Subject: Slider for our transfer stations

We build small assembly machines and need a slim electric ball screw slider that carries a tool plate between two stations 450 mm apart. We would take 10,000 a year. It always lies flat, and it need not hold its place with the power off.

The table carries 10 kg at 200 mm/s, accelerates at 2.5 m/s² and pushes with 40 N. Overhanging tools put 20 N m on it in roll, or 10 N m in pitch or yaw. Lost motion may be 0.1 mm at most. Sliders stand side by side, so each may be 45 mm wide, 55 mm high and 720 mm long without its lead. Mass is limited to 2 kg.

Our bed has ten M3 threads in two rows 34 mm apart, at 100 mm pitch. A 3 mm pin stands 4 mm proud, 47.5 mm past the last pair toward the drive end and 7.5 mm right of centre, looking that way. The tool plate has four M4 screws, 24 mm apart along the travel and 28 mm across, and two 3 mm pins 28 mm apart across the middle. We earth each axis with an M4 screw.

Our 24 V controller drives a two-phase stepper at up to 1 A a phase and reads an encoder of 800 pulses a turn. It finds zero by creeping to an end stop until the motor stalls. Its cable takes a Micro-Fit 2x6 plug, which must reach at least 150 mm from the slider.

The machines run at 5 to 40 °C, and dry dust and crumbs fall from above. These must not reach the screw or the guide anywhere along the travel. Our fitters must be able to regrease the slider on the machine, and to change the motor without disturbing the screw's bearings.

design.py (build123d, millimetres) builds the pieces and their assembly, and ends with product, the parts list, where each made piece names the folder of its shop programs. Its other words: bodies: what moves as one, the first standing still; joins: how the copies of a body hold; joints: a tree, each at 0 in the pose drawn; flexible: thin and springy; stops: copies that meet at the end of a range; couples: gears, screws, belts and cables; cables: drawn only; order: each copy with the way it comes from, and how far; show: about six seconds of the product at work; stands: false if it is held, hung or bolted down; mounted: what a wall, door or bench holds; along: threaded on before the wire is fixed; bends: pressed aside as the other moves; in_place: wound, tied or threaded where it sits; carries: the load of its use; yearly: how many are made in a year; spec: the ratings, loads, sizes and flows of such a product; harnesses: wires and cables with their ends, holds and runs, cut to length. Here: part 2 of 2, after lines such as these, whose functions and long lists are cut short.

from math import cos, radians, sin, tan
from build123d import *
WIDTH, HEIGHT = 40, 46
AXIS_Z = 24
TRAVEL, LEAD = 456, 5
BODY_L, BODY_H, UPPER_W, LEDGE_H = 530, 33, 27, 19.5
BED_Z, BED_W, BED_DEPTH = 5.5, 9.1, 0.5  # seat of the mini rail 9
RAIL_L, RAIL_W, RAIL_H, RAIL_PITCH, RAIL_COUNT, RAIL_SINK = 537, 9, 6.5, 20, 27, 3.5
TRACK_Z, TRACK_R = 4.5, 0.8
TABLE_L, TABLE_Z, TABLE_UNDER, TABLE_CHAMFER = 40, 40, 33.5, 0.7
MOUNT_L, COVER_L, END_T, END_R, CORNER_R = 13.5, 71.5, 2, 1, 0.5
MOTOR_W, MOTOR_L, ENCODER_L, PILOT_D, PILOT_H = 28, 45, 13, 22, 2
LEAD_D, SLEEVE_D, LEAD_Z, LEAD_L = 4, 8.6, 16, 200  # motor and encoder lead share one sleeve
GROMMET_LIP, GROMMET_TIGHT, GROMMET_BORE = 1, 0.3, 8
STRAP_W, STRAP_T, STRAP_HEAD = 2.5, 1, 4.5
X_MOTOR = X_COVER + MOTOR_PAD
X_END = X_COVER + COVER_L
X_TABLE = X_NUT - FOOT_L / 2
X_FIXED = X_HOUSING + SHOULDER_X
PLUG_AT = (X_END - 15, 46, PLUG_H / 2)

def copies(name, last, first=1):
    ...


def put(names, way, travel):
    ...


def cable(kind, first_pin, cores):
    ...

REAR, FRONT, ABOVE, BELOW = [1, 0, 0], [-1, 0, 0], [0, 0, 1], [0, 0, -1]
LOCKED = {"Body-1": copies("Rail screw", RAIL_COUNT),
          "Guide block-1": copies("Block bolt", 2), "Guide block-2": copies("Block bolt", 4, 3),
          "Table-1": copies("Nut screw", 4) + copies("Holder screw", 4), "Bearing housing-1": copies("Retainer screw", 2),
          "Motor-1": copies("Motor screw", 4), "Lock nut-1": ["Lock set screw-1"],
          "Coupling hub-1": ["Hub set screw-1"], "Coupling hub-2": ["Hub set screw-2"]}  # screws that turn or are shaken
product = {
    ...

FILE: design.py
    "bodies": {
        "frame": ["Body-1"],
        "spindle": ["Ball screw-1", *copies("Fixed bearing inner", 2), "Far bearing inner-1", "Lock nut-1", "Lock set screw-1",
                    "Set piece-1", *copies("Coupling hub", 2), *copies("Hub set screw", 2), "Spider-1", "Motor shaft-1"],
        "carriage": ["Table-1", *copies("Guide block", 2), "Ball nut-1", *copies("Band holder", 2), *copies("Band guide", 2),
                     "Bumper-1", *copies("Block bolt", 4), *copies("Nut screw", 4), *copies("Holder screw", 4)],
    },
    "joins": [*[[strip, "Body-1", "glue"] for strip in copies("Magnet strip", 2)],
              ["Bumper-1", "Table-1", "glue"], ["Bumper-2", "Bearing housing-1", "glue"],
              *[[name, piece, "glue"] for piece, names in LOCKED.items() for name in names],  # removable thread locker
              ["Far bearing inner-1", "Ball screw-1", "press"]],
    # The motor's current holds the table's position; there is no brake, and unpowered it can be pushed along
    "joints": [{"name": "motor", "type": "hinge", "on": "frame", "moves": "spindle", "at": [X_FIXED, 0, AXIS_Z], "axis": REAR,
                "range": [0, TRAVEL / LEAD * 360]},
               {"name": "table", "type": "slide", "on": "frame", "moves": "carriage", "at": [X_TABLE, 0, BED_Z + TRACK_Z],
                "axis": REAR, "range": [-TRAVEL, 0]}],
    "couples": [{"follows": "table", "drive": "motor", "ratio": -LEAD / 360, "between": ["Ball nut-1", "Ball screw-1"]}],
    "stops": [{"joint": "table", "at": 0, "between": ["Ball nut-1", "Bumper-2"]},
              {"joint": "table", "at": -TRAVEL, "between": ["Bumper-1", "End plate-1"]}],
    "bends": [["Seal band-1", name] for name in copies("Band guide", 2) + copies("Band holder", 2)],
    "harnesses": [{
        "name": "Motor leads",
        "ends": {"motor": {"on": "Motor-1", "by": "lead", "at": [X_MOTOR + MOTOR_L + ENCODER_L, 0, LEAD_Z], "out": REAR},
                 "plug": {"on": "Plug-1", "drawn": "Plug-1", "by": "Micro-Fit 2x6", "at": PLUG_AT, "out": REAR}},
        "holds": {"tie": {"by": "Cable tie-1", "at": [X_END - GROMMET_LIP - STRAP_W / 2, 0, LEAD_Z], "along": REAR},
                  "grommet": {"by": "Grommet-1", "at": [X_END + END_T / 2, 0, LEAD_Z], "along": REAR}},
        "runs": [{"via": ["motor", 6.9, "tie", 3.3, "grommet", LEAD_L, "plug"], "cover": "grey sleeve"}],
        "cables": [cable("4x0.25 grey cable", 1, [("A", "brown", 1), ("/A", "red", 1), ("B", "orange", 1), ("/B", "yellow", 1)]),
                   cable("6x0.08 screened grey cable", 5,
                         [("+5V", "brown", 0.1), ("0V", "blue", 0.1), ("EA", "red", 0.02), ("/EA", "black", 0.02),
                          ("EB", "orange", 0.02), ("/EB", "white", 0.02), ("Screen", "green", 0)])]}],  # the screen's drain wire
    "order": [
        {"put": ["Body-1"]},
        put(copies("Magnet strip", 2), ABOVE, 10),
        put(["Guide rail-1"], ABOVE, 35),
        put(copies("Rail screw", RAIL_COUNT), ABOVE, 40),
        {"group": "carriage", "steps": [
            {"put": ["Table-1"]},
            *[put([name], BELOW, 10) for name in copies("Guide block", 2)],  # on their keeper rail, pressed against the shoulder
            put(copies("Block bolt", 4), ABOVE, 30),
            put(["Bumper-1"], FRONT, 15),
            put(["Ball screw-1", "Ball nut-1"], REAR, BODY_L + 10),
            put(copies("Nut screw", 4), REAR, 45)]},
        put(["@carriage"], REAR, BODY_L + 10),
        put(copies("Band guide", 2), ABOVE, 15),
        {"put": ["Seal band-1"], "in_place": "threaded"},
        put(["Band holder-1"], ABOVE, 15),
        put(copies("Holder screw", 2), FRONT, 25),
        put(["Band holder-2"], ABOVE, 15),
        put(copies("Holder screw", 4, 3), REAR, 25),
        {"group": "housing", "steps": [{"put": ["Bearing housing-1"]}, put(["Bumper-2"], FRONT, 10)]},
        put(["@housing"], REAR, 35),
        put(copies("Body screw", 6, 3), REAR, 35),  # tightened once the bearings are in, with the table at this end
        *[put([f"Fixed bearing inner-{i}", f"Fixed bearing outer-{i}"], REAR, 30) for i in (1, 2)],
        put(["Bearing retainer-1"], REAR, 20),
        put(copies("Retainer screw", 2), REAR, 25),
        {"group": "lock", "steps": [{"put": ["Lock nut-1"]}, put(["Set piece-1"], BELOW, 10), put(["Lock set screw-1"], BELOW, 10)]},
        put(["@lock"], REAR, 20),  # torqued against the far hexagon, then locked through the hole in the housing's sole
        put(["Far bearing inner-1", "Far bearing outer-1"], FRONT, 15),
        put(["End plate-1"], FRONT, 20),
        put(copies("Body screw", 2), FRONT, 20),  # tightened with the table run to this end, which centres the bearing
        put(copies("Band clamp", 2), ABOVE, 20),
        put(copies("Clamp screw", 4), ABOVE, 20),
        put(["Coupling hub-1"], REAR, 15),
        put(["Hub set screw-1"], BELOW, 25),
        put(["Spider-1"], REAR, 15),
        {"group": "drive", "steps": [
            {"put": ["Motor-1", "Motor shaft-1"]},
            put(["Coupling hub-2"], FRONT, 15),
            put(["Hub set screw-2"], ABOVE, 15),
            put(["Motor mount-1"], FRONT, 20),
            put(copies("Motor screw", 4), FRONT, 25)]},
        put(["@drive"], REAR, 20),
        put(copies("Mount screw", 4), REAR, 85),
        put(["Motor cover-1"], REAR, 70),
        # The motor comes with its plug and the tie on its leads; both covers pass over them and the grommet goes in last
        {"group": "lid", "steps": [{"put": ["End cover-1"]}, put(["Grommet-1"], REAR, 10), put(["Cable tie-1"], FRONT, 10)]},
        put(["@lid"], REAR, 15),
        put(copies("Cover screw", 4), REAR, 90),
        put(["Plug-1"], ABOVE, 20)],
    "show": [{"move": {"motor": TRAVEL / LEAD * 360}, "seconds": 3}, {"move": {"motor": 0}, "seconds": 3}],
    "carries": [{"on": ["Table-1"], "newtons": 100}],
    "stands": False,
    "mounted": ["Body-1"],
    "spec": {"volts": 24, "watts": 22, "size": [None, None, HEIGHT], "grams": 1750,
             "work": [{"drive": "motor", "by": "motor", "out": "table", "travel": 450, "newtons": 40, "rated": 90}],
             "loads": [{"on": "Table-1", "newtons": 100, "way": [0, 0, -1], "at": [X_TABLE, 0, TABLE_Z]},
                       {"on": "Table-1", "newtons": 1000, "way": [0, 0, -1], "at": [X_TABLE, -WIDTH / 2, TABLE_Z]},
                       {"on": "Table-1", "newtons": 500, "way": [0, 0, -1], "at": [X_TABLE - TABLE_L / 2, 0, TABLE_Z]},
                       {"joint": "table", "newtons": 40}],
             "mates": [["Table-1", "M4"], ["End plate-1", "M4"], ["Guide rail-1", "mini rail 9"],
                       *[[name, "mini block 9"] for name in copies("Guide block", 2)]]},
}
